**Background**

A model flying club wants a small four-rotor drone, flown by an Arduino, on which its members can write and test their own flight code. It is built by hand, about three a year. Crashes are expected and repairs are made at the field.

**Goals**

- Size: 250 mm class, measured between diagonally opposite rotors.
- Carry 140 g on the club's camera shelf, well forward. The shelf stands on four rubber dampers in 5.5 mm seats: front pair 14 mm apart, rear pair 20 mm apart, 27 mm between pairs.
- Full thrust at least twice the take-off weight, with the payload on.
- Hover for at least 8 minutes without payload.
- Mass under 600 g with battery, without payload.
- Fit a transport tray of 310 x 370 x 95 mm with the propellers on, at any blade angle.
- After a crash, replace the damaged parts at any one rotor without a soldering iron.
- Give an audible warning of a low battery in flight. Low voltage must not stop a motor in the air.

**Constraints**

- Battery: the club's 11.1 V, 1,500 mAh packs, 106 x 34 x 16 mm and 122 g, good for 52 A, with an XT60 connector. Peak draw 490 W.
- Propellers: the club's three-bladed 5 x 4 inch stock, both hands, 5 mm bore, held by M5 nuts.
- The frame must also take ready-made flight controllers with M3 holes on a 30.5 mm square.
- Use outdoors in dry weather, 0 to 35 °C, from flat paving or a launch mat.
- The maker is a small circuit-board workshop. It cuts sheet only from its own stock, and no part may need a mould or die.

---

**What the rotors must lift**

I estimate the craft at 490 g. Adding up the separate pieces with wiring comes nearer 525 g, so I size for 525 g. With 140 g of payload that is 0.665 kg x 9.81 = 6.5 N. Twice the weight means 13 N, or 3.2 N a rotor. I expect about 4 N from these propellers at full throttle and take 4.4 N per arm as the structural load.

The payload sits forward, so the rotors don't share it evenly. Its centre is 66 mm ahead of the middle and the rotor rows are 148 mm apart, which gives about 1.9 N at each front rotor and 1.3 N at each rear one in a hover.

**Keeping blades away from the body**

A square layout with a 250 mm diagonal puts the rotors 177 mm apart. The blades then sweep to 25 mm from the centre line, about 2 mm from the edge of a 45 mm wide body in plan. I spread them to 202 mm across and 148 mm along instead. The diagonal is still 250 mm, the blades stay 37 mm from the centre line, and front and rear tips pass 21 mm apart.

On a single deck, the pack would lie behind a centred 50 mm board, with its middle 78 mm aft. That is 1.2 N x 78 mm = 94 N mm of tail weight, which balances only with the payload on. I use two decks: the boards between them, and the pack on top, 8.5 mm behind the middle. The rear damper seats end 5 mm ahead of the pack.

Eight bought 35 mm aluminium standoffs carry the top deck. The servo plugs on the flight board reach 29 mm above the lower deck, so 30 mm standoffs would leave under 1 mm for the wires that arch over them. With 35 mm there is almost 6 mm.

**Arms that can be lost**

A frame routed in one piece would have fewer joints, but one broken arm would scrap it. I make four identical arms and clamp their roots between two lower plates, with four M3 x 12 bolts and lock nuts each.

Carbon would be stiffer for its weight, but a board workshop stocks woven glass-epoxy, FR4, in 1.6 and 3.2 mm. It drills and routs that on the line it already runs, with no tooling. It also doesn't shield the radio.

The arms are 3.2 mm. From the plates' edge to the motor is 75 mm. With a mean width of 20 mm and 20 GPa, 3EI/L³ gives 7.8 N/mm, so 4.4 N bends an arm 0.6 mm. At 1.6 mm thick it would bend eight times as far, 4.5 mm. At the outer bolt row, 4.4 N x 80 mm on 15.8 mm of net width gives 13 MPa, which is small for this laminate. I estimate that an arm breaks at about 130 N.

With its motor the arm should ring somewhere between 60 and 80 Hz. Hover is 9,400 rpm, or 157 Hz, so a hover stays well above the resonance.

Without legs the craft would stand on the ties round its speed controllers, and a hard landing would go into those. Each arm therefore has a lug beside the motor for a leg, a bought 18 mm nylon standoff on an M3 x 12 screw. It holds the ties 9 mm off the ground. The lugs point forward on the front arms and aft on the rear ones, for a wide stance, so the front left and rear right arms are fitted upside down.

The plates are 1.6 mm. Both lower plates are the same part. The lower standoff screws and the board screws have their heads in the 3.2 mm gap between them, and the bottom plate's matching 3.2 mm holes let a 2 mm hex key through.

**Motors**

I drive the propellers directly; a gear stage would add parts to break. At full throttle I estimate 16,800 rpm and 0.043 N m each. A bought 2204 outrunner of 2,300 rpm/V is rated at 0.03 N m and peaks at 0.048 N m. The most heavily loaded hover needs 0.043 x 1.9/4 = 0.020 N m, inside the continuous rating. Full throttle lies above it and has to stay short. The pack limits it to 1.5 Ah / 44 A = 2 minutes.

Air through the bells carries off an estimated 0.6 W/K. At 40 W lost, that is a rise of 67 K.

Friction drives each propeller. A nut at 0.3 N m on M5 clamps with about 300 N, and with a friction coefficient of 0.2 the two hub faces hold roughly 0.45 N m, nine times the peak torque. Left-hand threads on the clockwise rotors make every nut tighten as its rotor starts.

The motor screws are M3 x 6, which puts 2.8 mm into the base. An M3 x 8 would reach 4.8 mm above the arm, and the winding starts at 4.5 mm.

**Current and signals**

490 W at 11.1 V is 44 A. The motors' peaks add up to 4 x 11.5 = 46 A, within the pack's 52 A. The main path is an XT60 pair and a 60 A fuse on a heavy-copper power board. Each motor has a bought 20 A speed controller, fed through a 15 A XT30 pair.

The controllers sit under the arms on foam tape, each with one tie and its heat spreader facing the open air. Bullet pairs join them to the motors. Led straight, a motor turns anticlockwise; I cross two leads on each clockwise one.

For the flight board, an etched board would be neater, but club members will keep changing it. I use a 50 mm square of perforated board, wired by hand, with an Arduino Nano, a motion sensor and a radio on a 2.54 mm grid. It stands on 7 mm spacers over the power board, which keep its bare solder clear of the main fuse. Both boards share four M3 x 20 screws on the 30.5 mm square, so a ready-made controller fits the same place.

One controller's regulator supplies 5 V; the other three leave that pin open. In the servo plugs 5 V is in the middle, so a reversed plug can't put 5 V on the wrong wire.

The main leads are sleeved and tied to the deck, so a pull doesn't reach the solder. One tie holds the antenna. Its loop and whip reach 33 mm from that tie, and the blades pass 37 mm away.

A fused sense lead and a divider give the Arduino the battery voltage. A buzzer under the top plate beeps below 10.5 V and sounds steadily below 10 V. The controllers have no low-voltage cut-off.

**Building and mending**

The standoffs and board screws go on the upper lower plate first, then arms and bottom plate, legs, motors, controllers, power board, flight board, top plate and pack. I check the directions of rotation with the propellers off.

To change an arm, I cut its tie, part the bullets, peel off the controller, and remove the leg, four motor screws and four bolts. The top plate has to come off to take out the boards or to pull a servo or buzzer plug, and so also to replace a speed controller. The foam pads are laser-cut.

**Check against the brief**

- 250 mm class: met, 250 mm.
- 140 g on the shelf: the seats match. By estimate the front rotors can give 4/1.9 = 2.1 times their hover thrust; to be tested.
- Twice the weight in thrust: 16/6.5 = 2.5 by estimate, but 2.1 with the craft held level, since the front rotors reach their limit first; to be tested.
- 8 minutes of hover: 80 % of 1.5 Ah at an estimated 7 A gives 10 minutes; to be tested.
- Under 600 g: met, at 490 g estimated or about 525 g added up.
- Tray: met. The propellers sweep 275 x 329 mm, and the battery leads top out at about 91 mm with the craft on its legs, which leaves 4 mm.
- Repair without soldering: met for arms, motors and speed controllers, provided that spare motors and controllers have their connectors soldered on beforehand.
- Low-battery warning: fitted; how far it carries over the rotors is to be tested. No motor is cut off on low voltage.
- Pack, connector and propellers: met. Peak draw of 490 W: not shown, since the 44 A only restates that limit. The motors' peaks would take 46 A x 11.1 V = 511 W, so before release the flight code needs a throttle cap, set from the current measured on a full pack.
- 30.5 mm mount: met.
- Dry weather, 0 to 35 °C: the boards are open, which dry use allows. Motor temperature at full throttle in 35 °C air is to be tested; the estimate is 35 + 67 = 102 °C, and the motor's maker must first give the limit for its magnets and winding. At 0 °C a pack gives less, so thrust and hover time are to be tested with a cold one.
- Flat paving or mat: met on flat paving, where the craft stands on its legs with 9 mm under the controllers' ties and 10 mm under those of the supply sockets; a soft mat is to be tested. Safety in a crash is missed: one that breaks a leg can still crush a controller, and a crushed one can start a fire with a partial short that doesn't blow the 60 A fuse. Before release, the controllers must move to the top of the arms. The 61 mm between the motor's bell and the plates' edge take a 48 mm controller, but not its 16 mm bullet pairs in line with it, so a new way for those and for the motor, supply and servo leads has to be worked out. The model doesn't have this change yet: it still shows the controllers under the arms.
- Workshop: no mould or die is needed. Every made part is cut from sheet or is a circuit board. Whether its stock includes foam of 1, 3, 4 and 10 mm isn't shown; the workshop must confirm that, or the pads must be bought ready cut.

Two more weak spots remain. The flight board is bolted rigidly, so the motion sensor feels the frame's vibration; rubber mounts must replace the rigid spacers unless a flight log shows that the code can filter it. The 60 A fuse is above what the pack can give continuously, so it protects against a short circuit and not against a mild overload. It must give way to a 50 A fuse, once that one's time-current curve is shown to carry the 46 A peak.

design.py (build123d, millimetres) builds the pieces and their assembly, and ends with product, the parts list, where each made piece names the folder of its shop programs. Its other words: bodies: what moves as one, the first standing still; joins: how the copies of a body hold; joints: a tree, each at 0 in the pose drawn; flexible: thin and springy; cables: drawn only; order: each copy with the way it comes from, and how far; show: about six seconds of the product at work; yearly: how many are made in a year; spec: the ratings, loads, sizes and flows of such a product; drives: what moves each axis; tools: tool points with their payload; balances: it walks, flies, swims or balances. Part 1 of 2:

FILE: design.py
"""Hobby quadcopter of the 250 mm class: two-deck H frame, four outrunners, Arduino flight board.

The nose points to -X, the battery plug hangs at +X, and the craft's left side is -Y.
"""

import math

from build123d import *


ON_BASE = (Align.CENTER, Align.CENTER, Align.MIN)
SIDES = (-1, 1)
QUARTERS = [(-1, -1), (-1, 1), (1, 1), (1, -1)]

# Rotors: quarter of the frame, sense of turning seen from above, angle of the first blade
CW, CCW = -1, 1
ROTORS = {"front left": (-1, -1, CW, 86), "front right": (-1, 1, CCW, 3),
          "rear right": (1, 1, CW, 78), "rear left": (1, -1, CCW, 80)}
MOTOR_X, MOTOR_Y = 74, 101

# Threads and standard fasteners
M3, M3_CORE, M3_PITCH, M3_CLEAR = 3, 2.5, 0.5, 3.2
M5, M5_CORE, M5_PITCH = 5, 4.2, 0.8
BUTTON_D, BUTTON_H, HEX_KEY = 5.7, 1.65, 2  # ISO 7380 M3
NUT_AF, NUT_H, LOCK_NUT_H = 5.5, 2.4, 4  # ISO 4032 and ISO 10511 M3
SHORT_SCREW, ARM_BOLT, STACK_SCREW = 6, 12, 20
DRILL_POINT, THREAD_MOUTH = 140, 0.15

# Frame
PLATE_T, ARM_T = 1.6, 3.2
PLATE_CORNER_R, WINDOW_R = 4, 1.5
POST_D, POST_L = 5, 35
POST_THREAD, POST_DRILL, POST_CHAMFER = 7, 9, 0.3
POSTS = [(78, 15), (29, 16)]
STACK_PITCH = 30.5  # the usual square of flight controllers
LOWER_OUTLINE = [(90, 0), (85.5, 22.5), (65, 24), (41, 33), (27.5, 24.5)]
LOWER_MIDDLE_WINDOW = (16, 26)
LOWER_WINDOWS = [(28, 16, 10), (45, 7.5, 15), (61.5, 13, 10)]  # x, length, width
LOWER_END_WINDOW = [(77.5, -9.5), (82, -9), (84.5, 0), (82, 9), (77.5, 9.5)]
SLOT_W, STRAP_SLOT_W = 2.2, 3
LOWER_SLOTS = [(0, 19, 14), (27.5, 10, 18), (61.5, 10, 13)]  # x, y, length
TIE_SLOT_X, TIE_SLOT_Y, TIE_SLOT_L = 72.5, 8.5, 9.5  # the rear pair takes the tie of the main leads, the front pair that of the antenna
TOP_OUTLINE = [(90, 0), (86, 19), (29, 22.5)]
TOP_WINDOW_X, TOP_WINDOW = 25, (10, 21)
WAISTED_X, WAISTED_L, WAISTED_LOBE, WAISTED_NECK = (-49, 0, 49), 31, (10, 4.8), 2.5
STRAP_SLOT_X, STRAP_SLOT_Y, STRAP_SLOT_L = (0, 53), 12.5, 28
PAYLOAD_X, DAMPER_PITCH, DAMPER_Y, DAMPER_D = -66, 27, (7, 10), 5.5  # seats of the optional camera shelf, front and rear pair, all ahead of the battery
DAMPER_SLOT_X, DAMPER_SLOT_L = -63, 10
TAB_SLOT_X, TAB_SLOT_Y, TAB_SLOT_L = 73, 9, 9
TAIL_HOLE_X = 82

# Arm: its origin is on the motor's axis, and +X points to the tip
ARM_SWEEP, ARM_REACH = 18, 85
ARM_BOLT_PITCH = (9.5, 12)
ARM_OUTLINE = [(17.5, 0), (15.5, 6.5), (6, 12.5), (-8, 13.5), (-12.5, 8.3), (-90, 11.5), (-99, 6.5), (-102, 0)]
ARM_CORNER_R = 3
CLIP_HOLE_D = 7
MOTOR_CROSS = (19, 16)  # the M3 pattern of 22 mm motors
SMALL_MOTOR_SLOT = (7.5, 9)  # radii of the M2 slots for smaller motors
ARM_LUG = [(-14, 20.5), (-21, 20.5), (-23, 8.73)]  # for the leg, in place of the waist's corner on one side
LEG_AT, LEG_L, LEG_AF = (-18, 16.5), 18, 5.5

# Motor 2204, 12 slots and 14 poles, bought wound, balanced and tested; heights count from the arm's top face
MOTOR_D, MOTOR_CLOCK = 27.9, 45
BASE_D, BASE_T, BASE_CHAMFER = 27, 3.5, 0.5
SCALLOP_D, SCALLOP_AT = 11, 12
BEARING_D, BEARING_W, INNER_RING_D, SHOULDER_BORE = 8, 4, 4.4, 6.8  # 693ZZ
STATOR_D, STATOR_BORE, STATOR_Z, STATOR_H, SLOTS = 22, 10, 6.3, 4.2, 12  # over the core's epoxy coat
YOKE_R, TOOTH_W, SHOE_R, SLOT_MOUTH, SLOT_CORNER_R = 6.4, 1.6, 10.2, 1.4, 0.2
COIL_R, COIL_W, COIL_H = (6.7, 9.7), (3, 4.7), (6.2, 7.6)  # at the root and the tip of a tooth
LINK_R, LINK_Z = (7.5, 9), (-1.8, -0.4)
COLLAR_D, TUBE_TOP = 11.4, STATOR_Z + STATOR_H
RING_BORE, RING_Z, RING_H, RING_CHAMFER = 26.3, 4.5, 8, 0.2
POLES, MAGNET_ARC, MAGNET_H, AIR_GAP = 14, 20, 5, 0.25
SPIGOT_Z, SPIGOT_BORE, COMB_T, COMB_H = 11, 24, 0.8, 1
BELL_HUB_D, BELL_ROOF_Z = 8, 13.2
BELL_RIM_Z, BELL_TOP_Z, BELL_TOP_D = 13.5, 14.7, 25
SEAT_D, SEAT_Z = 12, 16
VENTS, VENT_R, VENT_W, VENT_ARC = 4, 9.3, 4.4, 36
STUD_THREAD_Z, STUD_TOP = 21, 29
SHAFT_D, SHAFT_CHAMFER, SHAFT_BOTTOM, SHAFT_TOP = 3, 0.3, -1.9, 14.5
SHIM_D, SHIM_T = 4.4, 0.2
CLIP_D, CLIP_T, GROOVE_D, GROOVE_W = 6, 0.6, 2.3, 0.65  # DIN 6799 2.3
EXIT_AT, EXIT_DIP, EXIT_PITCH, EXIT_SLEEVE = (8.3, 3.6), 11, 1.9, (3.5, 10)  # radius and height where the leads start; their sleeve, along them

# Propeller, 5 x 4 inch, bought balanced. Rows: radius, trailing and leading edge across, their heights, thickness
BLADES, HUB_D, HUB_H, HUB_DRAFT = 3, 13, 7, 1.5
HUB_CORES, HUB_CORE_AT, HUB_CORE_D, HUB_CORE_H = 9, 4.5, (1.5, 1.3), 4.5  # they keep the hub's wall even
HUB_BORE, HUB_LEAD_IN = (5, 5.05), 0.3  # at the seat, where it centres on the plain shank of the 5 mm stud, and at the nut
BLADE = [(3.5, -3, 3, 2.3, 4, 2.8), (9, -4.8, 3.7, 1.1, 5.1, 2.1), (16, -7.3, 4.6, -0.2, 6.1, 1.7),
         (24, -8, 4.9, -0.3, 6.3, 1.4), (34, -6.7, 4.7, 0.8, 6.1, 1.1), (44, -5.1, 4, 2.3, 5.7, 0.9),
         (53, -3.8, 2.9, 3.3, 5.3, 0.65), (59, -3, 1.7, 3.8, 5, 0.5), (63.4, -2.4, 0, 4.1, 4.7, 0.3)]
BLADE_CAMBER, TRAILING_EDGE = 0.05, 0.2  # part of the chord; thickness
AEROFOIL = [(0.02, 0.39), (0.1, 0.78), (0.3, 1), (0.5, 0.88), (0.75, 0.53), (1, 0)]  # parts of the chord and of the thickness
SPINNER_AF, SPINNER_HEX_TOP, SPINNER_FACE_D, SPINNER_CHAMFER = 8, 4.5, 7.8, 0.5
SPINNER_H, SPINNER_TIP_D, SPINNER_DOME_R = 11, 2.6, 11
SPINNER_THREAD, SPINNER_DRILL = 7.2, 8.5

# Speed controllers under the arms
ESC_X, ESC_L, ESC_W, ESC_H, ESC_R = -37, 48, 24, 7, 2.5
SLEEVE_T, ESC_MOUTH, ESC_MOUTH_Z = 0.4, (21, 5.4), 3
ESC_BOARD, ESC_BOARD_Z, ESC_PAD_X = (41, 22, 1.2), 3.2, 18
PHASE_PAD_PITCH, ESC_FEED_Y = 6, 7
FET, FET_GRID, SPREADER = (6, 5, 1.3), (10, 6.5, 2, 3), (24, 19)
ESC_CHIP_X, ESC_CHIP, REGULATOR_X, REGULATOR, REGULATOR_PITCH = 7, (7, 7, 1.2), -8, (6.5, 6), 9
TAPE = (34, 15, 1)
TIE_X, TIE_W, TIE_T, TIE_HEAD = -27, 2.5, 1, (4.2, 3.2, 3.6)
TIE_ARM_W, TIE_KNEE_Z = 18, -2.2
BULLET_D, BULLET_L, BULLET_Z = 4, 16, -5.7  # 2 mm pairs, under the motor pad
FAN_AT, FAN_STUB, REAR_FAN = (-12, 12), 2, 30  # on the rear arms they swing aft about this point, toward the motor's leads
FOLD_BULLET_X, FOLD_RETURN = -32.5, (13.1, -2.6)  # on the front left arm one pair and its lead lie beside the controller, inside the tie

# Boards
BOARD_T, BOARD_R = 1.6, 2
SPACER_D, SPACER_H = 6, 7  # they keep the flight board's bare solder runs clear of the main fuse below
FLIGHT_BOARD, FLIGHT_BOARD_R, PERFORATIONS, NUT_ROOM = 50, 1, 19, 4.5  # holes a side; none lies nearer than this to a mounting hole
POWER_HALF, POWER_TONGUE_X, POWER_TONGUE_W = 20, 48, 23
FEED_PAD_X, FEED_HOLE = 2.6, 1.4  # over the lower plates' middle window
INLET_X, INLET_Y, INLET_HOLE = 43.5, 4.5, 2.6
SENSE_PADS, SMALL_HOLE = [(27.5, 9), (30.5, 9)], 0.8  # minus, plus
MAIN_FUSE_AT, SENSE_FUSE_AT = (22.5, 0), (35, 9)
CAPACITOR_AT, CAPACITOR_D, CAPACITOR_H, CAPACITOR_PITCH = (35, -4), 10, 16, 5
PITCH, PIN_W, PIN_HOLE, HEADER_H, PIN_TAIL, PIN_POST = 2.54, 0.64, 1, 2.5, 2.6, 6  # 0.1 inch grid and headers
NANO_AT, NANO, NANO_PINS = (PITCH, -PITCH), (17.8, 43.2, 1.6), (6 * PITCH, PITCH, 2, 15)
GYRO_AT, GYRO, GYRO_PINS = (6 * PITCH, -PITCH / 2), (15.6, 20.3, 1.2), (PITCH, PITCH, 1, 8)
RADIO_AT, RADIO, RADIO_PINS = (-7.5 * PITCH, 1.5 * PITCH), (31, 15.4, 1.2), (PITCH, PITCH, 2, 4)
ANTENNA_JACK_X, ANTENNA_JACK_D, ANTENNA_JACK_H = -25, 2.8, 2.4  # U.FL
USB_Y, USB_SHELL, USB_MOUTH = -18.6, (7.7, 9, 4), (6.9, 6, 3.1)  # mini USB B
GYRO_HOLES, GYRO_HOLE_D = [(11.4, -7.6), (11.4, 7.6)], 3
# What the modules carry: x, y, length, width, height
NANO_PARTS = [(0, -5, 7, 7, 1.2), (0, 5, 6, 3.5, 2.2), (-3, 0.8, 3.2, 1.3, 0.9), (0, 12, 9, 2, 0.8), (0, USB_Y, *USB_SHELL)]
GYRO_PARTS = [(6.4, 0, 4, 4, 0.9), (4.5, 7, 3, 1.6, 1.1), (11.5, 3, 1.6, 3.2, 1.6)]
RADIO_PARTS = [(-8, 1, 4, 4, 0.9), (-8, -5, 3.2, 2.5, 0.8), (-17, 1, 3, 3, 0.7), (-5.5, 5.5, 3.2, 1.6, 1.6)]
SERVO_HEADER_AT, BUZZER_HEADER_AT = (9 * PITCH, 7 * PITCH), (-6 * PITCH, 8.5 * PITCH)
HOUSING_H, HOUSING_BEVEL, CONTACT_W = 14, 0.6, 0.6  # crimp housings of the 0.1 inch servo type; their contacts spring open on the pins
LATCH_WINDOW, LATCH_Z, CRIMP_ROOM = (0.8, 1.6, 2.5), 7.5, (1.8, 1.8, 3)
# Insulated links of the flight board: column and row of the two holes that each is soldered in, and the height of its arch
LINKS = {"MISO": ((-3, -8), (-6, 4), 11), "MOSI": ((-3, -7), (-8, 5), 9), "SCK": ((5, -8), (-6, 2), 8),
         "CSN": ((-3, -4), (-9, -2), 8), "CE": ((-3, -3), (-6, 1), 7),
         "MOTOR1": ((-3, 1), (-9, -5), 10), "MOTOR2": ((-3, -1), (-8, 6), 7), "MOTOR3": ((-3, -2), (9, 5), 7), "MOTOR4": ((-3, -5), (9, -5), 7),
         "+5V": ((-4, -6), (5, 2), 7), "ALARM": ((-3, 2), (-7, 8), 7)}
SENSE_HOLES = [(9, 4), (8, 4)]  # column and row of minus and plus
BUZZER_X, BUZZER_D, BUZZER_H, BUZZER_HOLE = 71, 12, 7.5, 2  # under the top plate
RADIO_PAD_X, RADIO_PAD, SENSOR_PAD_X, SENSOR_PAD, FOAM_R = -40, (15, 15.5, 10), 21.5, (6, 8, 3), 1  # under the modules' free ends

# Plugs of the controllers' supply, under the belly
XT30_W, XT30_T, XT30_KEY, XT30_PITCH, XT30_PIN, XT30_WALL = 10.2, 5.2, 1.6, 5, 2, 0.7  # Amass XT30
XT30_GRIP, XT30_NOSE, XT30_SHROUD, XT30_R = 10, 5, 12, 1  # lengths with the covers over the solder cups
FEED_PLUG_X, FEED_TIE_X = 24, 21

# Battery, strap and plug
BATTERY, BATTERY_X, BATTERY_R, WRAP_T = (106, 34, 16), 8.5, 3, 0.3
CELLS, CELL_L, WRAP_W = 3, 99, 31
PAD, PAD_R = (90, 24, 4), 3
STRAP_W, STRAP_T, STRAP_X = 20, 1.5, 1
TAIL_START, TAIL_R, TAIL_ARC = -11, 32, 56
XT60_W, XT60_T, XT60_KEY, XT60_PITCH, XT60_PIN = 15.5, 8, 2.5, 7.2, 3.5  # Amass XT60
XT60_SHROUD, XT60_GRIP, XT60_NOSE, XT60_WALL = 16, 8, 7.5, 1
XT60_CUP_D, XT60_CUP, XT60_THUMB = 4.3, 3, (1, 8, 5)
PLUG_AT, PLUG_LEAN = (95, 8.5, 54), 10
BOOT_R, BOOT_ARC, BOOT_LAP, BOOT_T = 11, 60, 3, 0.6
BOOT_ROWS = [(0, XT60_W + 1, XT60_T + 1), (0.5, 15.5, 7.5), (1, 13.5, 6)]  # part of the arc, width, thickness
CUP_SLEEVE_L = 7
GUARD_L, GUARD_X, GUARD_H = 14, 71, 5  # sleeve over the main leads where they are tied to the deck
BALANCE_PLUG, BALANCE_X, BALANCE_Z, BALANCE_PITCH = (7.5, 4, 12.3), 52, 4, 2.5  # JST XH, on the pack's side
BALANCE_PAD, BALANCE_PAD_Z = (7.5, 2, 7), 2.5

# Wires, over their insulation
PHASE_WIRE, FEED_WIRE, SERVO_WIRE, MAIN_WIRE, PACK_WIRE, THIN_WIRE, COAX = 1.8, 2.2, 1.1, 4, 3.4, 1, 1.2
SERVO_WIRE_PITCH, LINK_BEND = 1.3, 4

# Heights over the floor
ARM_Z = LEG_L
MOTOR_Z = ARM_Z + ARM_T
DECK_Z = MOTOR_Z + PLATE_T
TOP_Z = DECK_Z + POST_L
POWER_Z = DECK_Z + NUT_H
FLIGHT_Z = POWER_Z + BOARD_T + SPACER_H
MODULE_Z = FLIGHT_Z + BOARD_T
BATTERY_Z = TOP_Z + PLATE_T + PAD[2]
CELL_H = (BATTERY[2] - 4 * WRAP_T) / CELLS
BELLY_Z = ARM_Z - PLATE_T
PLUG_TOP = HEADER_H + HOUSING_H  # over the flight board
CRIMP_Z = PLUG_TOP - CRIMP_ROOM[2]


# Places

def arm_place(sx, sy):
    sweep = math.radians(ARM_SWEEP)
    heading = math.degrees(math.atan2(sy * math.cos(sweep), sx * math.sin(sweep)))
    return Pos(sx * MOTOR_X, sy * MOTOR_Y, ARM_Z) * Rot(0, 0, heading)


def grid(x_pitch, y_pitch, columns=2, rows=2):
    return [((i - (columns - 1) / 2) * x_pitch, (j - (rows - 1) / 2) * y_pitch) for i in range(columns) for j in range(rows)]


def plan(place, points):
    """Where points of a placed piece lie, seen from above."""
    return [tuple((place * Pos(*point)).position)[:2] for point in points]


def header_pins(ways):
    return grid(0, PITCH, 1, ways)


def perforation(column, row):
    """A hole of the flight board, counted from its middle."""
    return column * PITCH, row * PITCH


def exit_place(arm, sx, sy):
    """Where a motor's leads leave its winding, with +X along them: at the tip on the front arms, aft on the rear ones."""
    return arm * Rot(0, 0, -90 * sy if sx > 0 else 0) * Pos(EXIT_AT[0], 0, ARM_T + EXIT_AT[1]) * Rot(0, EXIT_DIP, 0)


def folded(sx, sy, pad):
    """Whether a controller's pad has the long blue lead, folded beside it. The pads are -1, 0 and 1, counted aft."""
    return (sx, sy, pad) == (-1, -1, 1)


def bullet_place(arm, sx, sy, pad):
    if folded(sx, sy, pad):
        return arm * Pos(FOLD_BULLET_X, (ESC_W + BULLET_D) / 2, BULLET_Z)
    fan = Pos(FAN_AT[0], -sy * FAN_AT[1], BULLET_Z) * Rot(0, 0, -sy * REAR_FAN if sx > 0 else 0)
    return arm * fan * Pos(FAN_STUB + BULLET_L / 2, sy * (FAN_AT[1] - pad * PHASE_PAD_PITCH), 0)


ARMS = [arm_place(sx, sy) for sx, sy in QUARTERS]
LEGS = [arm * Pos(LEG_AT[0], -sx * sy * LEG_AT[1], 0) for arm, (sx, sy) in zip(ARMS, QUARTERS)]  # forward of the front arms, aft of the rear ones
STATORS = [arm * Pos(0, 0, ARM_T) * Rot(0, 0, MOTOR_CLOCK) for arm in ARMS]
SPINDLES = [Pos(sx * MOTOR_X, sy * MOTOR_Y, MOTOR_Z) * Rot(0, 0, angle) for sx, sy, _, angle in ROTORS.values()]
SENSES = [sense for _, _, sense, _ in ROTORS.values()]
CONTROLLERS = [arm * Pos(ESC_X, 0, -TAPE[2] - ESC_H) for arm in ARMS]
ARM_HOLES = [(x - ARM_REACH, y) for x, y in grid(*ARM_BOLT_PITCH)]
BOLT_HOLES = [hole for arm in ARMS for hole in plan(arm, ARM_HOLES)]
POST_HOLES = [(sx * x, sy * y) for x, y in POSTS for sx, sy in QUARTERS]
STACK_HOLES = grid(STACK_PITCH, STACK_PITCH)
MOTOR_HOLES = [(s * MOTOR_CROSS[0] / 2, 0) for s in SIDES] + [(0, s * MOTOR_CROSS[1] / 2) for s in SIDES]
BEARING_Z = (0, TUBE_TOP - BEARING_W)
PERFORATED = [at for at in grid(PITCH, PITCH, PERFORATIONS, PERFORATIONS) if all(math.dist(at, hole) > NUT_ROOM for hole in STACK_HOLES)]
SERVO_HEADERS = [Pos(sx * SERVO_HEADER_AT[0], sy * SERVO_HEADER_AT[1], MODULE_Z) * Rot(0, 0, 90 - 90 * sy) for sx, sy in QUARTERS]
BUZZER_HEADER = Pos(*BUZZER_HEADER_AT, MODULE_Z)
PHASES = (-1, 0, 1)
EXITS = [exit_place(arm, sx, sy) for arm, (sx, sy) in zip(ARMS, QUARTERS)]
BULLETS = [bullet_place(arm, sx, sy, pad) for arm, (sx, sy) in zip(ARMS, QUARTERS) for pad in PHASES]
FEED_PLUGS = [Pos(sx * FEED_PLUG_X, sy * XT30_W / 2, BELLY_Z - XT30_T / 2) * Rot(0, 0, 90 - 90 * sx) for sx, sy in QUARTERS]
FEED_PADS = [plan(plug, [(FEED_PAD_X - FEED_PLUG_X, s * XT30_PITCH / 2) for s in SIDES]) for plug in FEED_PLUGS]  # minus, plus
BALANCE = Pos(BALANCE_X, BATTERY[1] / 2 - WRAP_T + BALANCE_PAD[1], BATTERY_Z + BALANCE_Z)
INLET_PADS = [(INLET_X, s * INLET_Y) for s in SIDES]
CAPACITOR_PINS = grid(0, CAPACITOR_PITCH, 1, 2)
PLUG = Pos(*PLUG_AT) * Rot(PLUG_LEAN, 0, 0)
CUPS = [PLUG * Pos(0, s * XT60_PITCH / 2, 0) for s in SIDES]
GUARD = Pos(GUARD_X, 0, DECK_Z + GUARD_H / 2)


# Sketches that several pieces share

def half_section(points):
    """The section of a turned piece, from radii and heights."""
    with BuildSketch(Plane.XZ) as section:
        Polygon(*points, align=None)
    return section.sketch


def rounded_outline(points, radius):
    with BuildSketch() as outline:
        with BuildLine():
            Polyline(*points, close=True)
        make_face()
        fillet(outline.vertices(), radius)
    return outline.sketch


def mirrored_quarter(quarter):
    """A plate's corners all round, from those of one quarter, which start on the X axis."""
    upper = quarter + [(-x, y) for x, y in reversed(quarter)]
    return upper + [(x, -y) for x, y in reversed(upper[1:-1])]


def drill_tip(d):
    return d / 2 / math.tan(math.radians(DRILL_POINT / 2))


# Frame

def make_lower_plate():
    with BuildPart() as plate:
        extrude(rounded_outline(mirrored_quarter(LOWER_OUTLINE), PLATE_CORNER_R), PLATE_T)
        with BuildSketch():
            RectangleRounded(*LOWER_MIDDLE_WINDOW, WINDOW_R)
            for x, length, width in LOWER_WINDOWS:
                with Locations((x, 0), (-x, 0)):
                    RectangleRounded(length, width, WINDOW_R)
            with PolarLocations(0, 2):
                add(rounded_outline(LOWER_END_WINDOW, WINDOW_R))
            for x, y, length in LOWER_SLOTS:
                with Locations(*{(sx * x, sy * y) for sx, sy in QUARTERS}):
                    SlotOverall(length, SLOT_W)
            with GridLocations(2 * TIE_SLOT_X, 2 * TIE_SLOT_Y, 2, 2):
                SlotOverall(TIE_SLOT_L, STRAP_SLOT_W, rotation=90)
        extrude(amount=PLATE_T, mode=Mode.SUBTRACT)
        with Locations(*BOLT_HOLES, *POST_HOLES, *STACK_HOLES):
            Hole(M3_CLEAR / 2)
    return plate.part


def waisted_window():
    x, y = WAISTED_LOBE
    with BuildSketch() as window:
        with BuildLine():
            Polyline((x, -y), (WAISTED_L / 2, 0), (x, y))
            ThreePointArc((x, y), (0, WAISTED_NECK), (-x, y))
            Polyline((-x, y), (-WAISTED_L / 2, 0), (-x, -y))
            ThreePointArc((-x, -y), (0, -WAISTED_NECK), (x, -y))
        make_face()
        fillet(window.vertices(), WINDOW_R)
    return window.sketch


def make_top_plate():
    with BuildPart() as plate:
        extrude(rounded_outline(mirrored_quarter(TOP_OUTLINE), PLATE_CORNER_R), PLATE_T)
        with BuildSketch():
            with GridLocations(2 * TOP_WINDOW_X, 0, 2, 1):
                RectangleRounded(*TOP_WINDOW, WINDOW_R)
            with Locations(*[(x, 0) for x in WAISTED_X]):
                add(waisted_window())
            with Locations(*[(x, s * STRAP_SLOT_Y) for x in STRAP_SLOT_X for s in SIDES]):
                SlotOverall(STRAP_SLOT_L, STRAP_SLOT_W)
            with GridLocations(2 * TAB_SLOT_X, 2 * TAB_SLOT_Y, 2, 2):
                SlotOverall(TAB_SLOT_L, SLOT_W, rotation=90)
            with Locations(*[(PAYLOAD_X + end * DAMPER_PITCH / 2, s * y) for end, y in zip(SIDES, DAMPER_Y) for s in SIDES]):
                Circle(DAMPER_D / 2)
            with Locations(*[(DAMPER_SLOT_X, s * DAMPER_Y[1]) for s in SIDES]):
                SlotOverall(DAMPER_SLOT_L, SLOT_W)
        extrude(amount=PLATE_T, mode=Mode.SUBTRACT)
        with Locations(*POST_HOLES, (TAIL_HOLE_X, 0)):
            Hole(M3_CLEAR / 2)
    return plate.part


def make_arm():
    corners = ARM_OUTLINE[:4] + ARM_LUG + ARM_OUTLINE[5:] + [(x, -y) for x, y in reversed(ARM_OUTLINE[1:-1])]
    with BuildPart() as arm:
        extrude(rounded_outline(corners, ARM_CORNER_R), ARM_T)
        with BuildSketch():
            Circle(CLIP_HOLE_D / 2)
            with PolarLocations(sum(MOTOR_CROSS) / 4, 4, MOTOR_CLOCK):
                SlotCenterToCenter((MOTOR_CROSS[0] - MOTOR_CROSS[1]) / 2, M3_CLEAR)
            with PolarLocations(sum(SMALL_MOTOR_SLOT) / 2, 4):
                SlotCenterToCenter(SMALL_MOTOR_SLOT[1] - SMALL_MOTOR_SLOT[0], SLOT_W)
        extrude(amount=ARM_T, mode=Mode.SUBTRACT)
        with Locations(*ARM_HOLES, LEG_AT):
            Hole(M3_CLEAR / 2)
    return arm.part


def make_standoff():
    end = [(0, POST_DRILL + drill_tip(M3_CORE)), (M3_CORE / 2, POST_DRILL), (M3_CORE / 2, POST_THREAD), (M3 / 2, POST_THREAD),
           (M3 / 2, THREAD_MOUTH), (M3 / 2 + THREAD_MOUTH, 0), (POST_D / 2 - POST_CHAMFER, 0), (POST_D / 2, POST_CHAMFER)]
    with BuildPart() as standoff:
        revolve(half_section(end + [(r, POST_L - z) for r, z in reversed(end)]), Axis.Z)
    return standoff.part


def make_leg():
    with BuildPart() as leg:
        with BuildSketch():
            RegularPolygon(LEG_AF / 2, 6, major_radius=False)
        extrude(amount=LEG_L)
        Hole(M3 / 2)
    return leg.part



def make_motor_base():
    seat, shoulder, upper = BEARING_D / 2, SHOULDER_BORE / 2, BEARING_Z[1]
    with BuildPart() as base:
        revolve(half_section([
            (seat, 0), (BASE_D / 2 - BASE_CHAMFER, 0), (BASE_D / 2, BASE_CHAMFER), (BASE_D / 2, BASE_T),
            (COLLAR_D / 2, BASE_T), (COLLAR_D / 2, STATOR_Z), (STATOR_BORE / 2, STATOR_Z), (STATOR_BORE / 2, TUBE_TOP),
            (seat, TUBE_TOP), (seat, upper), (shoulder, upper), (shoulder, BEARING_W), (seat, BEARING_W)]), Axis.Z)
        with PolarLocations(SCALLOP_AT, 4, 45):
            Hole(SCALLOP_D / 2)
        with Locations(*MOTOR_HOLES):
            Hole(M3 / 2)
    return base.part


def make_bell():
    """A comb of teeth spaces the magnets. The stud has a left-hand thread on clockwise rotors, so that every nut tightens as its rotor starts."""
    spigot, ring_top = RING_BORE / 2, RING_Z + RING_H
    with BuildPart() as tooth:
        with BuildSketch(Plane.XZ), Locations(((SPIGOT_BORE + RING_BORE) / 4, SPIGOT_Z)):
            Rectangle(COMB_T, COMB_H, align=(Align.CENTER, Align.MAX))
        revolve(axis=Axis.Z, revolution_arc=360 / POLES - MAGNET_ARC)
    with BuildPart() as bell:
        revolve(half_section([
            (0, SHAFT_TOP), (SHAFT_D / 2, SHAFT_TOP), (SHAFT_D / 2, TUBE_TOP),
            (INNER_RING_D / 2, TUBE_TOP), (INNER_RING_D / 2 + SPIGOT_Z - TUBE_TOP, SPIGOT_Z),
            (spigot, SPIGOT_Z), (spigot, ring_top), (MOTOR_D / 2, ring_top),
            (MOTOR_D / 2, BELL_RIM_Z), (BELL_TOP_D / 2, BELL_TOP_Z), (SEAT_D / 2, BELL_TOP_Z), (SEAT_D / 2, SEAT_Z),
            (M5 / 2, SEAT_Z), (M5 / 2, STUD_TOP - M5_PITCH), (M5 / 2 - M5_PITCH, STUD_TOP), (0, STUD_TOP)]), Axis.Z)
        with BuildSketch(Plane.XY.offset(BELL_ROOF_Z)):
            Circle(SPIGOT_BORE / 2)
            Circle(BELL_HUB_D / 2, mode=Mode.SUBTRACT)
        extrude(amount=TUBE_TOP - BELL_ROOF_Z, mode=Mode.SUBTRACT)
        with BuildLine() as vent:
            CenterArc((0, 0), VENT_R, -VENT_ARC / 2, VENT_ARC)
        with BuildSketch(Plane.XY.offset(BELL_ROOF_Z)) as vents:
            with PolarLocations(0, VENTS):
                SlotArc(vent.edge(), VENT_W)
        extrude(vents.sketch, SEAT_Z - BELL_ROOF_Z, dir=(0, 0, 1), mode=Mode.SUBTRACT)
        with PolarLocations(0, POLES, MAGNET_ARC):
            add(tooth.part)
    return bell.part


def make_flux_ring():
    with BuildPart() as ring:
        Cylinder(MOTOR_D / 2, RING_H, align=ON_BASE)
        Hole(RING_BORE / 2)
        rims = ring.edges().filter_by(GeomType.CIRCLE).group_by(Axis.Z)
        chamfer([rims[0].sort_by(SortBy.RADIUS)[-1], rims[-1].sort_by(SortBy.RADIUS)[0]], RING_CHAMFER)
    return ring.part


def make_motor_shaft():
    journal, groove_z = SHAFT_D / 2, -SHIM_T - GROOVE_W
    with BuildPart() as shaft:
        revolve(half_section([
            (0, SHAFT_BOTTOM), (journal - SHAFT_CHAMFER, SHAFT_BOTTOM), (journal, SHAFT_BOTTOM + SHAFT_CHAMFER),
            (journal, groove_z), (GROOVE_D / 2, groove_z), (GROOVE_D / 2, groove_z + GROOVE_W), (journal, groove_z + GROOVE_W),
            (journal, SHAFT_TOP - SHAFT_CHAMFER), (journal - SHAFT_CHAMFER, SHAFT_TOP), (0, SHAFT_TOP)]), Axis.Z)
    return shaft.part


def make_magnet():
    """The motor's maker magnetises them in the bell, north and south inward by turns."""
    inner, outer = STATOR_D / 2 + AIR_GAP, RING_BORE / 2
    with BuildPart() as magnet:
        revolve(half_section([(inner, 0), (outer, 0), (outer, MAGNET_H), (inner, MAGNET_H)]), Axis.Z, MAGNET_ARC)
    return magnet.part


def slot_corners():
    """One slot of the stator, about +X, with its mouth run out past the rim."""
    half = math.pi / SLOTS

    def flank(x):
        return x * math.tan(half) - TOOTH_W / 2 / math.cos(half)

    side = [(YOKE_R, flank(YOKE_R)), (SHOE_R - 0.2, flank(SHOE_R - 0.2)), (SHOE_R + 0.1, SLOT_MOUTH / 2), (STATOR_D / 2 + 0.6, SLOT_MOUTH / 2)]
    return [(x, -y) for x, y in side] + side[::-1]


def make_stator_core():
    """The stack of laminations in the green epoxy coat that insulates it from the winding."""
    with BuildPart() as core:
        with BuildSketch():
            Circle(STATOR_D / 2)
            Circle(STATOR_BORE / 2, mode=Mode.SUBTRACT)
            with PolarLocations(0, SLOTS, 180 / SLOTS):
                add(rounded_outline(slot_corners(), SLOT_CORNER_R), mode=Mode.SUBTRACT)
        extrude(amount=STATOR_H)
    return core.part


def make_stator_winding():
    """Twelve coils, and the ring of wires that links them under the core."""
    with BuildPart() as coil:
        for r, width, height in zip(COIL_R, COIL_W, COIL_H):
            with BuildSketch(Plane.YZ.offset(r)):
                with Locations((0, STATOR_H / 2)):
                    RectangleRounded(width, height, 0.4 * width)
        loft()
        Box(STATOR_D, TOOTH_W, STATOR_H, align=(Align.MIN, Align.CENTER, Align.MIN), mode=Mode.SUBTRACT)
    with BuildPart() as winding:
        with PolarLocations(0, SLOTS):
            add(coil.part)
        revolve(half_section([(LINK_R[i], LINK_Z[j]) for i, j in ((0, 0), (1, 0), (1, 1), (0, 1))]), Axis.Z)
    return winding.part


def make_bearing_outer_ring():
    ring, bore, recess = BEARING_D / 2, INNER_RING_D / 2 + 0.1, 0.3
    with BuildPart() as outer:
        revolve(half_section([
            (bore, recess), (SHOULDER_BORE / 2, recess), (SHOULDER_BORE / 2, 0), (ring - 0.15, 0), (ring, 0.15), (ring, BEARING_W - 0.15),
            (ring - 0.15, BEARING_W), (SHOULDER_BORE / 2, BEARING_W), (SHOULDER_BORE / 2, BEARING_W - recess), (bore, BEARING_W - recess)]), Axis.Z)
    return outer.part


def make_bearing_inner_ring():
    with BuildPart() as inner:
        Cylinder(INNER_RING_D / 2, BEARING_W, align=ON_BASE)
        Hole(SHAFT_D / 2)
    return inner.part


def make_shim():
    with BuildPart() as shim:
        Cylinder(SHIM_D / 2, SHIM_T, align=ON_BASE)
        Hole(SHAFT_D / 2 + 0.05)
    return shim.part


def make_e_clip():
    with BuildPart() as clip:
        with BuildSketch():
            Circle(CLIP_D / 2)
            Circle(GROOVE_D / 2, mode=Mode.SUBTRACT)
            Rectangle(CLIP_D, 0.85 * GROOVE_D, align=(Align.MIN, Align.CENTER), mode=Mode.SUBTRACT)
        extrude(amount=CLIP_T)
    return clip.part


def flat_sleeve(spread, wire, length):
    """Heat-shrink over leads that lie side by side along X."""
    with BuildPart() as sleeve:
        with BuildSketch(Plane.YZ):
            SlotCenterToCenter(spread, wire + 2 * SLEEVE_T)
            SlotCenterToCenter(spread, wire, mode=Mode.SUBTRACT)
        extrude(amount=length / 2, both=True)
    return sleeve.part


def make_motor_lead_sleeve():
    """It keeps the three leads together and off the arm's edge."""
    return flat_sleeve(2 * EXIT_PITCH, PHASE_WIRE, EXIT_SLEEVE[1] - EXIT_SLEEVE[0])


# Propellers

def blade_section(r, y0, y1, z0, z1, thick):
    """A cambered aerofoil with a round nose and a thin trailing edge."""
    nose, chord = Vector(y1, z1), Vector(y0 - y1, z0 - z1)
    up = chord.normalized().rotate(Axis.Z, -90)

    def surface(side):
        return [nose + chord * along + up * (4 * BLADE_CAMBER * chord.length * along * (1 - along) + side * (thick * part + TRAILING_EDGE * along ** 2) / 2)
                for along, part in AEROFOIL]

    back, face = surface(1), surface(-1)
    from_nose = [math.sqrt(along) for along, _ in AEROFOIL]
    with BuildSketch(Plane.YZ.offset(r)) as section:
        with BuildLine():
            add(Edge.make_spline([*reversed(back), nose, *face], parameters=[*[-t for t in reversed(from_nose)], 0, *from_nose]))
            Line(face[-1], back[-1])
        make_face()
    return section.sketch


def make_anticlockwise_propeller():
    face = HUB_D / 2 - HUB_H / 2 * math.tan(math.radians(HUB_DRAFT))
    with BuildPart() as blade:
        loft([blade_section(*row) for row in BLADE])
    with BuildPart() as propeller:
        revolve(half_section([(HUB_BORE[0] / 2, HUB_LEAD_IN), (HUB_BORE[0] / 2 + HUB_LEAD_IN, 0), (face, 0), (HUB_D / 2, HUB_H / 2),
                              (face, HUB_H), (HUB_BORE[1] / 2, HUB_H)]), Axis.Z)
        with PolarLocations(0, BLADES):
            add(blade.part)
        with PolarLocations(HUB_CORE_AT, HUB_CORES, 180 / HUB_CORES):
            Cone(HUB_CORE_D[0] / 2, HUB_CORE_D[1] / 2, HUB_CORE_H, align=ON_BASE, mode=Mode.SUBTRACT)
    return propeller.part


def make_clockwise_propeller():
    with BuildPart() as propeller:
        add(make_anticlockwise_propeller())
        mirror(about=Plane.XZ, mode=Mode.REPLACE)
    return propeller.part


def make_propeller_nut():
    """The domed nut that is sold with such motors. The black ones have a left-hand thread, the silver ones a right-hand thread."""
    face, beyond = SPINNER_FACE_D / 2, SPINNER_FACE_D / 2 + 2 * SPINNER_CHAMFER
    with BuildPart() as nut:
        with BuildSketch():
            RegularPolygon(SPINNER_AF / 2, 6, major_radius=False)
        extrude(amount=SPINNER_H)
        with BuildSketch(Plane.XZ):
            with BuildLine():
                Polyline((SPINNER_TIP_D / 2, SPINNER_H), (0, SPINNER_H), (0, SPINNER_DRILL + drill_tip(M5_CORE)), (M5_CORE / 2, SPINNER_DRILL),
                         (M5_CORE / 2, SPINNER_THREAD), (M5 / 2, SPINNER_THREAD), (M5 / 2, THREAD_MOUTH), (M5 / 2 + THREAD_MOUTH, 0), (face, 0),
                         (beyond, SPINNER_CHAMFER), (beyond, SPINNER_HEX_TOP - SPINNER_CHAMFER), (face, SPINNER_HEX_TOP))
                RadiusArc((face, SPINNER_HEX_TOP), (SPINNER_TIP_D / 2, SPINNER_H), -SPINNER_DOME_R)
            make_face()
        revolve(axis=Axis.Z, mode=Mode.INTERSECT)
    return nut.part


# Speed controllers

def sleeve_sections(wall):
    half = [(ESC_BOARD[0] / 2, ESC_W, ESC_H, ESC_H / 2), (ESC_L / 2, *ESC_MOUTH, ESC_MOUTH_Z)]
    sections = []
    for x, width, height, z in [(-x, *rest) for x, *rest in reversed(half)] + half:
        with BuildSketch(Plane.YZ.offset(x)) as section:
            with Locations((0, z)):
                RectangleRounded(width - 2 * wall, height - 2 * wall, ESC_R - wall)
        sections.append(section.sketch)
    return sections


def make_controller_sleeve():
    with BuildPart() as sleeve:
        loft(sleeve_sections(0), ruled=True)
        loft(sleeve_sections(SLEEVE_T), ruled=True, mode=Mode.SUBTRACT)
    return sleeve.part


def make_controller():
    """Heat spreader and six transistors below the board, in the open air; processor and regulators above, toward the arm."""
    top = ESC_BOARD_Z + ESC_BOARD[2]
    with BuildPart() as controller:
        with Locations((0, 0, SLEEVE_T)):
            Box(*SPREADER, ESC_BOARD_Z - FET[2] - SLEEVE_T, align=ON_BASE)
        with Locations((0, 0, ESC_BOARD_Z - FET[2])), GridLocations(*FET_GRID):
            Box(*FET, align=ON_BASE)
        with Locations((0, 0, ESC_BOARD_Z)):
            Box(*ESC_BOARD, align=ON_BASE)
        with Locations((ESC_CHIP_X, 0, top)):
            Box(*ESC_CHIP, align=ON_BASE)
        with Locations((REGULATOR_X, 0, top)), GridLocations(0, REGULATOR_PITCH, 1, 2):
            Box(*REGULATOR, ESC_H - SLEEVE_T - top, align=ON_BASE)
    return controller.part


def make_controller_tape():
    with BuildPart() as tape:
        with BuildSketch():
            RectangleRounded(*TAPE[:2], WINDOW_R)
        extrude(amount=TAPE[2])
    return tape.part


def arm_tie(knee):
    """Round arm and controller; knee is where it leaves them for the arm's edge on -Y."""
    arm_half, bottom = TIE_ARM_W / 2, -TAPE[2] - ESC_H
    with BuildSketch() as bundle:
        Polygon((ESC_W / 2, bottom), (ESC_W / 2, TIE_KNEE_Z), (arm_half, ARM_T), (-arm_half, ARM_T), knee, (knee[0], bottom), align=None)
        fillet(bundle.vertices().group_by(Axis.Y)[0], ESC_R)
    return tie_round(bundle.sketch, Pos(0, arm_half + 3, ARM_T - 1) * Rot(30, 0, 0))


def make_cable_tie():
    return arm_tie((-ESC_W / 2, TIE_KNEE_Z))


def make_wide_cable_tie():
    """It also holds the folded lead and its bullet pair against the controller."""
    return arm_tie((-ESC_W / 2 - BULLET_D, FOLD_RETURN[1] - PHASE_WIRE / 2))


# Boards and what stands on them

def make_power_board():
    half = [(POWER_TONGUE_X, POWER_TONGUE_W / 2), (POWER_HALF, POWER_TONGUE_W / 2), (POWER_HALF, POWER_HALF), (-POWER_HALF, POWER_HALF)]
    with BuildPart() as board:
        extrude(rounded_outline(half + [(x, -y) for x, y in reversed(half)], BOARD_R), BOARD_T)
        for d, holes in ((M3_CLEAR, STACK_HOLES), (FEED_HOLE, [pad for pair in FEED_PADS for pad in pair]), (INLET_HOLE, INLET_PADS),
                         (SMALL_HOLE, SENSE_PADS), (PIN_HOLE, plan(Pos(*CAPACITOR_AT), CAPACITOR_PINS))):
            with Locations(*holes):
                Hole(d / 2)
    return board.part


def make_flight_board():
    """Perforated board, wired by hand: solder runs join its pads underneath, and insulated links arch over the top."""
    with BuildPart() as board:
        with BuildSketch():
            RectangleRounded(FLIGHT_BOARD, FLIGHT_BOARD, FLIGHT_BOARD_R)
        extrude(amount=BOARD_T)
        with Locations(*STACK_HOLES):
            Hole(M3_CLEAR / 2)
        with Locations(*PERFORATED):
            Hole(PIN_HOLE / 2)
    return board.part


def make_board_spacer():
    with BuildPart() as spacer:
        Cylinder(SPACER_D / 2, SPACER_H, align=ON_BASE)
        Hole(M3_CLEAR / 2)
    return spacer.part


def module(size, centre_x, pins, parts):
    """A small board on pin headers. Parts: x, y, length, width, height."""
    x_pitch, y_pitch, columns, rows = pins
    with BuildPart() as unit:
        with GridLocations(x_pitch, 0, columns, 1):
            Box(PITCH, rows * y_pitch, HEADER_H, align=ON_BASE)
        with Locations((centre_x, 0, HEADER_H)):
            Box(*size, align=ON_BASE)
        with Locations((0, 0, -PIN_TAIL)), GridLocations(*pins):
            Box(PIN_W, PIN_W, PIN_TAIL + HEADER_H + size[2] + 1, align=ON_BASE)
        for x, y, *box in parts:
            with Locations((x, y, HEADER_H + size[2])):
                Box(*box, align=ON_BASE)
    return unit.part


def pin_header(ways, post):
    """A row of square pins along Y, which stand post high over their strip."""
    with BuildPart() as header:
        Box(PITCH, ways * PITCH, HEADER_H, align=ON_BASE)
        with Locations((0, 0, -PIN_TAIL)), Locations(*header_pins(ways)):
            Box(PIN_W, PIN_W, PIN_TAIL + HEADER_H + post, align=ON_BASE)
    return header.part


def make_nano_header():
    return pin_header(NANO_PINS[3], NANO[2] + 1)


def make_arduino_nano():
    """Processor, reset button, resonator, lamps, and the mini USB socket, which faces the open side of the body."""
    with BuildPart() as nano:
        Box(*NANO, align=ON_BASE)
        with GridLocations(*NANO_PINS):
            Hole(PIN_HOLE / 2)
        for x, y, *box in NANO_PARTS:
            with Locations((x, y, NANO[2])):
                Box(*box, align=ON_BASE)
        with Locations((0, USB_Y - (USB_SHELL[1] - USB_MOUTH[1]) / 2, NANO[2] + USB_SHELL[2] / 2)):
            Box(*USB_MOUTH, mode=Mode.SUBTRACT)
    return nano.part


def make_motion_sensor():
    """MPU-6050 with its regulator and capacitor."""
    with BuildPart() as sensor:
        add(module(GYRO, (GYRO[0] - PITCH) / 2, GYRO_PINS, GYRO_PARTS))
        with Locations(*GYRO_HOLES):
            Hole(GYRO_HOLE_D / 2)
    return sensor.part


def make_radio():
    """Transceiver, crystal, amplifier and U.FL antenna jack."""
    with BuildPart() as radio:
        add(module(RADIO, PITCH - RADIO[0] / 2, RADIO_PINS, RADIO_PARTS))
        with Locations((ANTENNA_JACK_X, 0, HEADER_H + RADIO[2])):
            Cylinder(ANTENNA_JACK_D / 2, ANTENNA_JACK_H, align=ON_BASE)
    return radio.part


def foam_pad(length, width, thick):
    with BuildPart() as pad:
        with BuildSketch():
            RectangleRounded(length, width, FOAM_R)
        extrude(amount=thick)
    return pad.part


def make_radio_pad():
    """It stands on edge, squeezed between the deck and the radio's free end, which it holds and damps."""
    return foam_pad(*RADIO_PAD)


def make_sensor_pad():
    """Squeezed between the flight board and the motion sensor's free edge."""
    return foam_pad(*SENSOR_PAD)


def make_buzzer():
    """Its origin is on its back; the sound hole faces down, toward the pilot."""
    with BuildPart() as buzzer:
        Cylinder(BUZZER_D / 2, BUZZER_H, align=(Align.CENTER, Align.CENTER, Align.MAX))
        fillet(buzzer.edges().sort_by(Axis.Z)[0], 0.5)
        with Locations((0, 0, -BUZZER_H)):
            Cylinder(BUZZER_HOLE / 2, 1, align=ON_BASE, mode=Mode.SUBTRACT)
    return buzzer.part


def crimp_plug(ways):
    """A housing with a sprung contact for each pin, a window at each contact's latch, and room for the crimps on top."""
    with BuildPart() as plug:
        Box(PITCH, ways * PITCH, HOUSING_H, align=ON_BASE)
        chamfer(plug.edges().filter_by(Axis.Z).group_by(Axis.X)[0], HOUSING_BEVEL)
        with Locations(*header_pins(ways)):
            Box(CONTACT_W, CONTACT_W, PIN_POST + 0.5, align=ON_BASE, mode=Mode.SUBTRACT)
            with Locations((PITCH / 2, 0, LATCH_Z)):
                Box(*LATCH_WINDOW, align=ON_BASE, mode=Mode.SUBTRACT)
            with Locations((0, 0, HOUSING_H - CRIMP_ROOM[2])):
                Box(*CRIMP_ROOM, align=ON_BASE, mode=Mode.SUBTRACT)
    return plug.part


def make_servo_header():
    return pin_header(3, PIN_POST)


def make_servo_plug():
    return crimp_plug(3)


def make_buzzer_header():
    return pin_header(2, PIN_POST)


def make_buzzer_plug():
    return crimp_plug(2)


def make_capacitor():
    with BuildPart() as capacitor:
        Cylinder(CAPACITOR_D / 2, CAPACITOR_H, align=ON_BASE)
        fillet(capacitor.edges().filter_by(GeomType.CIRCLE), 0.6)
        with Locations((0, 0, -PIN_TAIL)), Locations(*CAPACITOR_PINS):
            Cylinder(0.3, PIN_TAIL, align=ON_BASE)
    return capacitor.part


# Battery, strap and plug

def make_battery_pad():
    with BuildPart() as pad:
        with BuildSketch():
            RectangleRounded(*PAD[:2], PAD_R)
        extrude(amount=PAD[2])
    return pad.part


def battery_section(inset):
    with BuildSketch(Plane.YZ) as section:
        with Locations((0, BATTERY[2] / 2)):
            RectangleRounded(BATTERY[1] - 2 * inset, BATTERY[2] - 2 * inset, BATTERY_R - inset)
    return section.sketch


def make_battery_cells():
    with BuildPart() as cells:
        with BuildSketch(Plane.YZ):
            with Locations((0, BATTERY[2] / 2)), GridLocations(0, CELL_H, 1, CELLS):
                RectangleRounded(BATTERY[1] - 4 * WRAP_T, CELL_H, BATTERY_R - 2 * WRAP_T)
        extrude(amount=CELL_L / 2, both=True)
    return cells.part


def make_battery_tape():
    """Polyimide tape that binds the three pouches."""
    with BuildPart() as tape:
        extrude(battery_section(WRAP_T), CELL_L / 2, both=True)
        extrude(battery_section(2 * WRAP_T), CELL_L / 2, both=True, mode=Mode.SUBTRACT)
    return tape.part


def make_battery_wrap():
    """Hard film over top and bottom, over the tab board at one end and the foam at the other."""
    with BuildPart() as wrap:
        Box(*BATTERY, align=ON_BASE)
        fillet(wrap.edges(), BATTERY_R)
        Box(BATTERY[0], WRAP_W, BATTERY[2], align=ON_BASE, mode=Mode.INTERSECT)
        extrude(battery_section(WRAP_T), CELL_L / 2, both=True, mode=Mode.SUBTRACT)
    return wrap.part


def make_strap():
    """Round the top plate and the battery; its origin is under the plate."""
    plate, pack, top = TOP_OUTLINE[-1][1], BATTERY[1] / 2, PLATE_T + PAD[2] + BATTERY[2]
    half = [(plate, 0), (plate, PLATE_T), (pack - 0.5, top)]
    with BuildSketch() as bundle:
        Polygon(*half, *[(-y, z) for y, z in reversed(half)], align=None)
        fillet(bundle.vertices().group_by(Axis.Y)[-1], BATTERY_R)
    with BuildPart() as strap:
        with BuildSketch(Plane.YZ):
            offset(bundle.sketch, STRAP_T)
            add(bundle.sketch, mode=Mode.SUBTRACT)
        extrude(amount=STRAP_W / 2, both=True)
    return strap.part


def make_strap_tail():
    """The hook tape at the strap's end, which stands out past the battery's edge."""
    lap = BATTERY[1] / 2 + TAIL_START
    with BuildPart() as tail:
        with BuildSketch(Plane.XZ):
            Rectangle(STRAP_W, STRAP_T, align=(Align.CENTER, Align.MIN))
        revolve(axis=Axis((0, 0, -TAIL_R), (1, 0, 0)), revolution_arc=TAIL_ARC)
        Box(STRAP_W, lap, STRAP_T, align=(Align.CENTER, Align.MIN, Align.MIN))
        end = tail.edges().filter_by(GeomType.LINE).filter_by(lambda edge: abs(edge.length - STRAP_T) < 0.01).sort_by(Axis.Y)[:2]
        fillet(end, 0.4 * STRAP_W)
    return tail.part


def xt60_outline(inset=0):
    """Two bevelled corners key the pair."""
    x, y, key = XT60_T / 2 - inset, XT60_W / 2 - inset, XT60_KEY - 0.6 * inset
    return rounded_outline([(-x, -y), (x, -y), (x, y - key), (x - key, y), (key - x, y), (-x, y - key)], 0.5)


def make_power_plug():
    """The craft's half: a shroud with two pins, and solder cups below."""
    with BuildPart() as plug:
        extrude(xt60_outline(), XT60_SHROUD)
        extrude(Pos(0, 0, XT60_SHROUD) * xt60_outline(XT60_WALL), -XT60_NOSE, mode=Mode.SUBTRACT)
        with Locations((0, 0, -XT60_CUP)), GridLocations(0, XT60_PITCH, 1, 2):
            Cylinder(XT60_PIN / 2, XT60_CUP + XT60_SHROUD - 1, align=ON_BASE)
            Cylinder(XT60_CUP_D / 2, XT60_CUP, align=ON_BASE)
        with Locations((0, 0, XT60_GRIP / 2)), GridLocations(XT60_T, 0, 2, 1):
            Box(*XT60_THUMB, mode=Mode.SUBTRACT)
    return plug.part


def make_battery_socket():
    """The battery's half: a nose with two sleeves, and solder cups above."""
    with BuildPart() as socket:
        extrude(xt60_outline(), XT60_GRIP)
        extrude(xt60_outline(XT60_WALL), -XT60_NOSE)
        with Locations((0, 0, -XT60_NOSE)), GridLocations(0, XT60_PITCH, 1, 2):
            Cylinder(XT60_PIN / 2, XT60_NOSE, align=ON_BASE, mode=Mode.SUBTRACT)
        with Locations((0, 0, XT60_GRIP)), GridLocations(0, XT60_PITCH, 1, 2):
            Cylinder(XT60_CUP_D / 2, 1, align=ON_BASE)
    return socket.part


def boot_sections(wall):
    sections = []
    for part, width, thick in BOOT_ROWS:
        with BuildSketch(Pos(-BOOT_R, 0, 0) * Rot(0, -part * BOOT_ARC, 0) * Pos(BOOT_R, 0, 0) * Plane.XY) as section:
            RectangleRounded(thick - 2 * wall, width - 2 * wall, 1 + 1.5 * part - wall / 2)
        sections.append(section.sketch)
    return sections

def make_plug_boot():
    """Heat-shrink over the socket's cups and the bend of the battery leads."""
    with BuildPart() as boot:
        loft(boot_sections(0))
        loft(boot_sections(BOOT_T), mode=Mode.SUBTRACT)
        with BuildSketch():
            RectangleRounded(XT60_T + 1, XT60_W + 1, 1)
            add(xt60_outline(), mode=Mode.SUBTRACT)
        extrude(amount=-BOOT_LAP)
    return boot.part


def make_balance_plug():
    """Its origin is on the face that its pad holds."""
    with BuildPart() as plug:
        Box(*BALANCE_PLUG, align=(Align.CENTER, Align.MIN, Align.CENTER))
        with Locations(*[(-BALANCE_PLUG[0] / 2, BALANCE_PLUG[1] / 2, z) for z, _ in grid(BALANCE_PITCH, 0, CELLS + 1, 1)]):
            Box(8, 1, 1, mode=Mode.SUBTRACT)
    return plug.part


def make_balance_pad():
    """A hook half on the pack and a loop half on the plug, which pulls off for charging."""
    with BuildPart() as pad:
        Box(*BALANCE_PAD, align=(Align.CENTER, Align.MAX, Align.CENTER))
    return pad.part


def make_lead_guard():
    return flat_sleeve(MAIN_WIRE, GUARD_H - 2 * SLEEVE_T, GUARD_L)


def tie_round(bundle, head):
    """A cable tie drawn tight round a section that lies across X."""
    with BuildPart() as tie:
        with BuildSketch(Plane.YZ):
            offset(bundle, TIE_T)
            add(bundle, mode=Mode.SUBTRACT)
        extrude(amount=TIE_W / 2, both=True)
        with Locations(head):
            Box(*TIE_HEAD)
    return tie.part


def deck_tie(height):
    """Round the deck's web between two slots and what lies on it; its origin is under the deck."""
    with BuildSketch() as bundle:
        Rectangle(MAIN_WIRE + GUARD_H, PLATE_T + height, align=(Align.CENTER, Align.MIN))
        fillet(bundle.vertices().group_by(Axis.Y)[-1], height / 2)
    return tie_round(bundle.sketch, (0, 0, PLATE_T + height + TIE_HEAD[2] / 2))


def make_lead_tie():
    """Over the lead guard, so that no pull reaches the solder."""
    return deck_tie(GUARD_H)


def make_antenna_tie():
    """Over both ends of the antenna's loop, so that no pull reaches its jack. Loop and whip reach 33 mm from it, and the blades pass 37 mm away."""
    return deck_tie(COAX)


def make_feed_tie():
    """Round two feed sockets and the bottom plate's web between two slots; its origin is on the belly."""
    web = LOWER_SLOTS[1][1] - SLOT_W / 2
    half = [(XT30_W, -XT30_T), (XT30_W, -0.6), (web, PLATE_T)]
    with BuildSketch() as bundle:
        Polygon(*half, *[(-y, z) for y, z in reversed(half)], align=None)
        fillet(bundle.vertices().group_by(Axis.Y)[0], XT30_R)
    return tie_round(bundle.sketch, (0, XT30_W + TIE_HEAD[1] / 2, -XT30_T / 2))


def xt30_outline(inset=0):
    """Across X. Two bevelled corners on the minus side key the pair."""
    y, z, key = XT30_W / 2 - inset, XT30_T / 2 - inset, XT30_KEY - 0.6 * inset
    return Plane.YZ * rounded_outline([(y, -z), (y, z), (key - y, z), (-y, z - key), (-y, key - z), (key - y, -z)], XT30_R - inset)


def make_feed_socket():
    """The power board's half: a nose with two sleeves, and a cover over the solder cups."""
    with BuildPart() as socket:
        extrude(xt30_outline(), XT30_GRIP, dir=(-1, 0, 0))
        extrude(xt30_outline(XT30_WALL), XT30_NOSE, dir=(1, 0, 0))
        with BuildSketch(Plane.YZ), GridLocations(XT30_PITCH, 0, 2, 1):
            Circle(XT30_PIN / 2)
        extrude(amount=XT30_NOSE, mode=Mode.SUBTRACT)
    return socket.part


def make_feed_plug():
    """The controller's half: a shroud with two pins, and a cover over the solder cups."""
    with BuildPart() as plug:
        extrude(xt30_outline(), XT30_SHROUD, dir=(1, 0, 0))
        extrude(xt30_outline(XT30_WALL), XT30_NOSE, dir=(1, 0, 0), mode=Mode.SUBTRACT)
        with BuildSketch(Plane.YZ.offset(XT30_NOSE)), GridLocations(XT30_PITCH, 0, 2, 1):
            Circle(XT30_PIN / 2)
        extrude(amount=1 - XT30_NOSE)
    return plug.part


def make_cup_sleeve():
    """Heat-shrink over one solder cup of the craft's plug and the end of its lead."""
    cup, wire, neck = XT60_CUP_D / 2, MAIN_WIRE / 2, -XT60_CUP - 1
    inside = [(cup, 0), (cup, -XT60_CUP), (wire, neck), (wire, -CUP_SLEEVE_L)]
    with BuildPart() as sleeve:
        revolve(half_section(inside + [(r + SLEEVE_T, z) for r, z in reversed(inside)]), Axis.Z)
    return sleeve.part


def make_bullet_connector():
    """Pin and socket, mated, in their sleeves."""
    with BuildPart() as bullet:
        Cylinder(BULLET_D / 2, BULLET_L, rotation=(0, 90, 0))
        chamfer(bullet.edges().filter_by(GeomType.CIRCLE), 0.8)
    return bullet.part


# Fasteners

def button_screw(length):
    with BuildPart() as screw:
        with BuildSketch(Plane.XZ):
            with BuildLine():
                Polyline((1.15, BUTTON_H), (0, BUTTON_H), (0, -length), (1.15, -length), (M3 / 2, 0.35 - length), (M3 / 2, 0), (BUTTON_D / 2, 0), (BUTTON_D / 2, 0.25))
                RadiusArc((BUTTON_D / 2, 0.25), (1.15, BUTTON_H), -3)
            make_face()
        revolve(axis=Axis.Z)
        with BuildSketch(Plane.XY.offset(BUTTON_H)):
            RegularPolygon(HEX_KEY / 2, 6, major_radius=False)
        extrude(amount=-1.1, mode=Mode.SUBTRACT)
    return screw.part


def make_frame_screw():
    return button_screw(SHORT_SCREW)


def make_motor_screw():
    return button_screw(SHORT_SCREW)


def make_arm_bolt():
    return button_screw(ARM_BOLT)


def make_stack_screw():
    return button_screw(STACK_SCREW)


def make_stack_nut():
    with BuildPart() as nut:
        with BuildSketch():
            RegularPolygon(NUT_AF / 2, 6, major_radius=False)
        extrude(amount=NUT_H)
        Hole(M3 / 2)
    return nut.part


def make_lock_nut():
    with BuildPart() as nut:
        add(make_stack_nut())
        with Locations((0, 0, NUT_H)):
            Cone(2.6, 2.2, LOCK_NUT_H - NUT_H, align=ON_BASE)
        Hole(M3 / 2)
    return nut.part


# Wiring

RED, BLACK, WHITE, BLUE = "#c42a24 plastic", "#161616 plastic", "#e8e8e4 plastic", "#4f6fc0 plastic"
ORANGE, BROWN, GREY = "#d8562a plastic", "#7a2e22 plastic", "#9a94a8 plastic"
ESC_FACE = ESC_BOARD_Z - ESC_H - TAPE[2]
ABOVE, BELOW = [0, 0, 1], [0, 0, -1]


def via(point, way, place=Location()):
    """A point of a cable and its direction there, given in the coordinates of a placed piece."""
    at = (place * Pos(*point)).position
    ahead = ((place * Pos(*(Vector(point) + Vector(way)))).position - at).normalized()
    return ["frame", [round(v, 2) for v in at], [round(v, 3) for v in ahead]]


def mirrored(sx, sy, *stations):
    return [via((sx * x, sy * y, z), (sx * u, sy * v, w)) for (x, y, z), (u, v, w) in stations]


def cable(d, finish, *through):
    return {"d": d, "finish": finish, "through": list(through)}
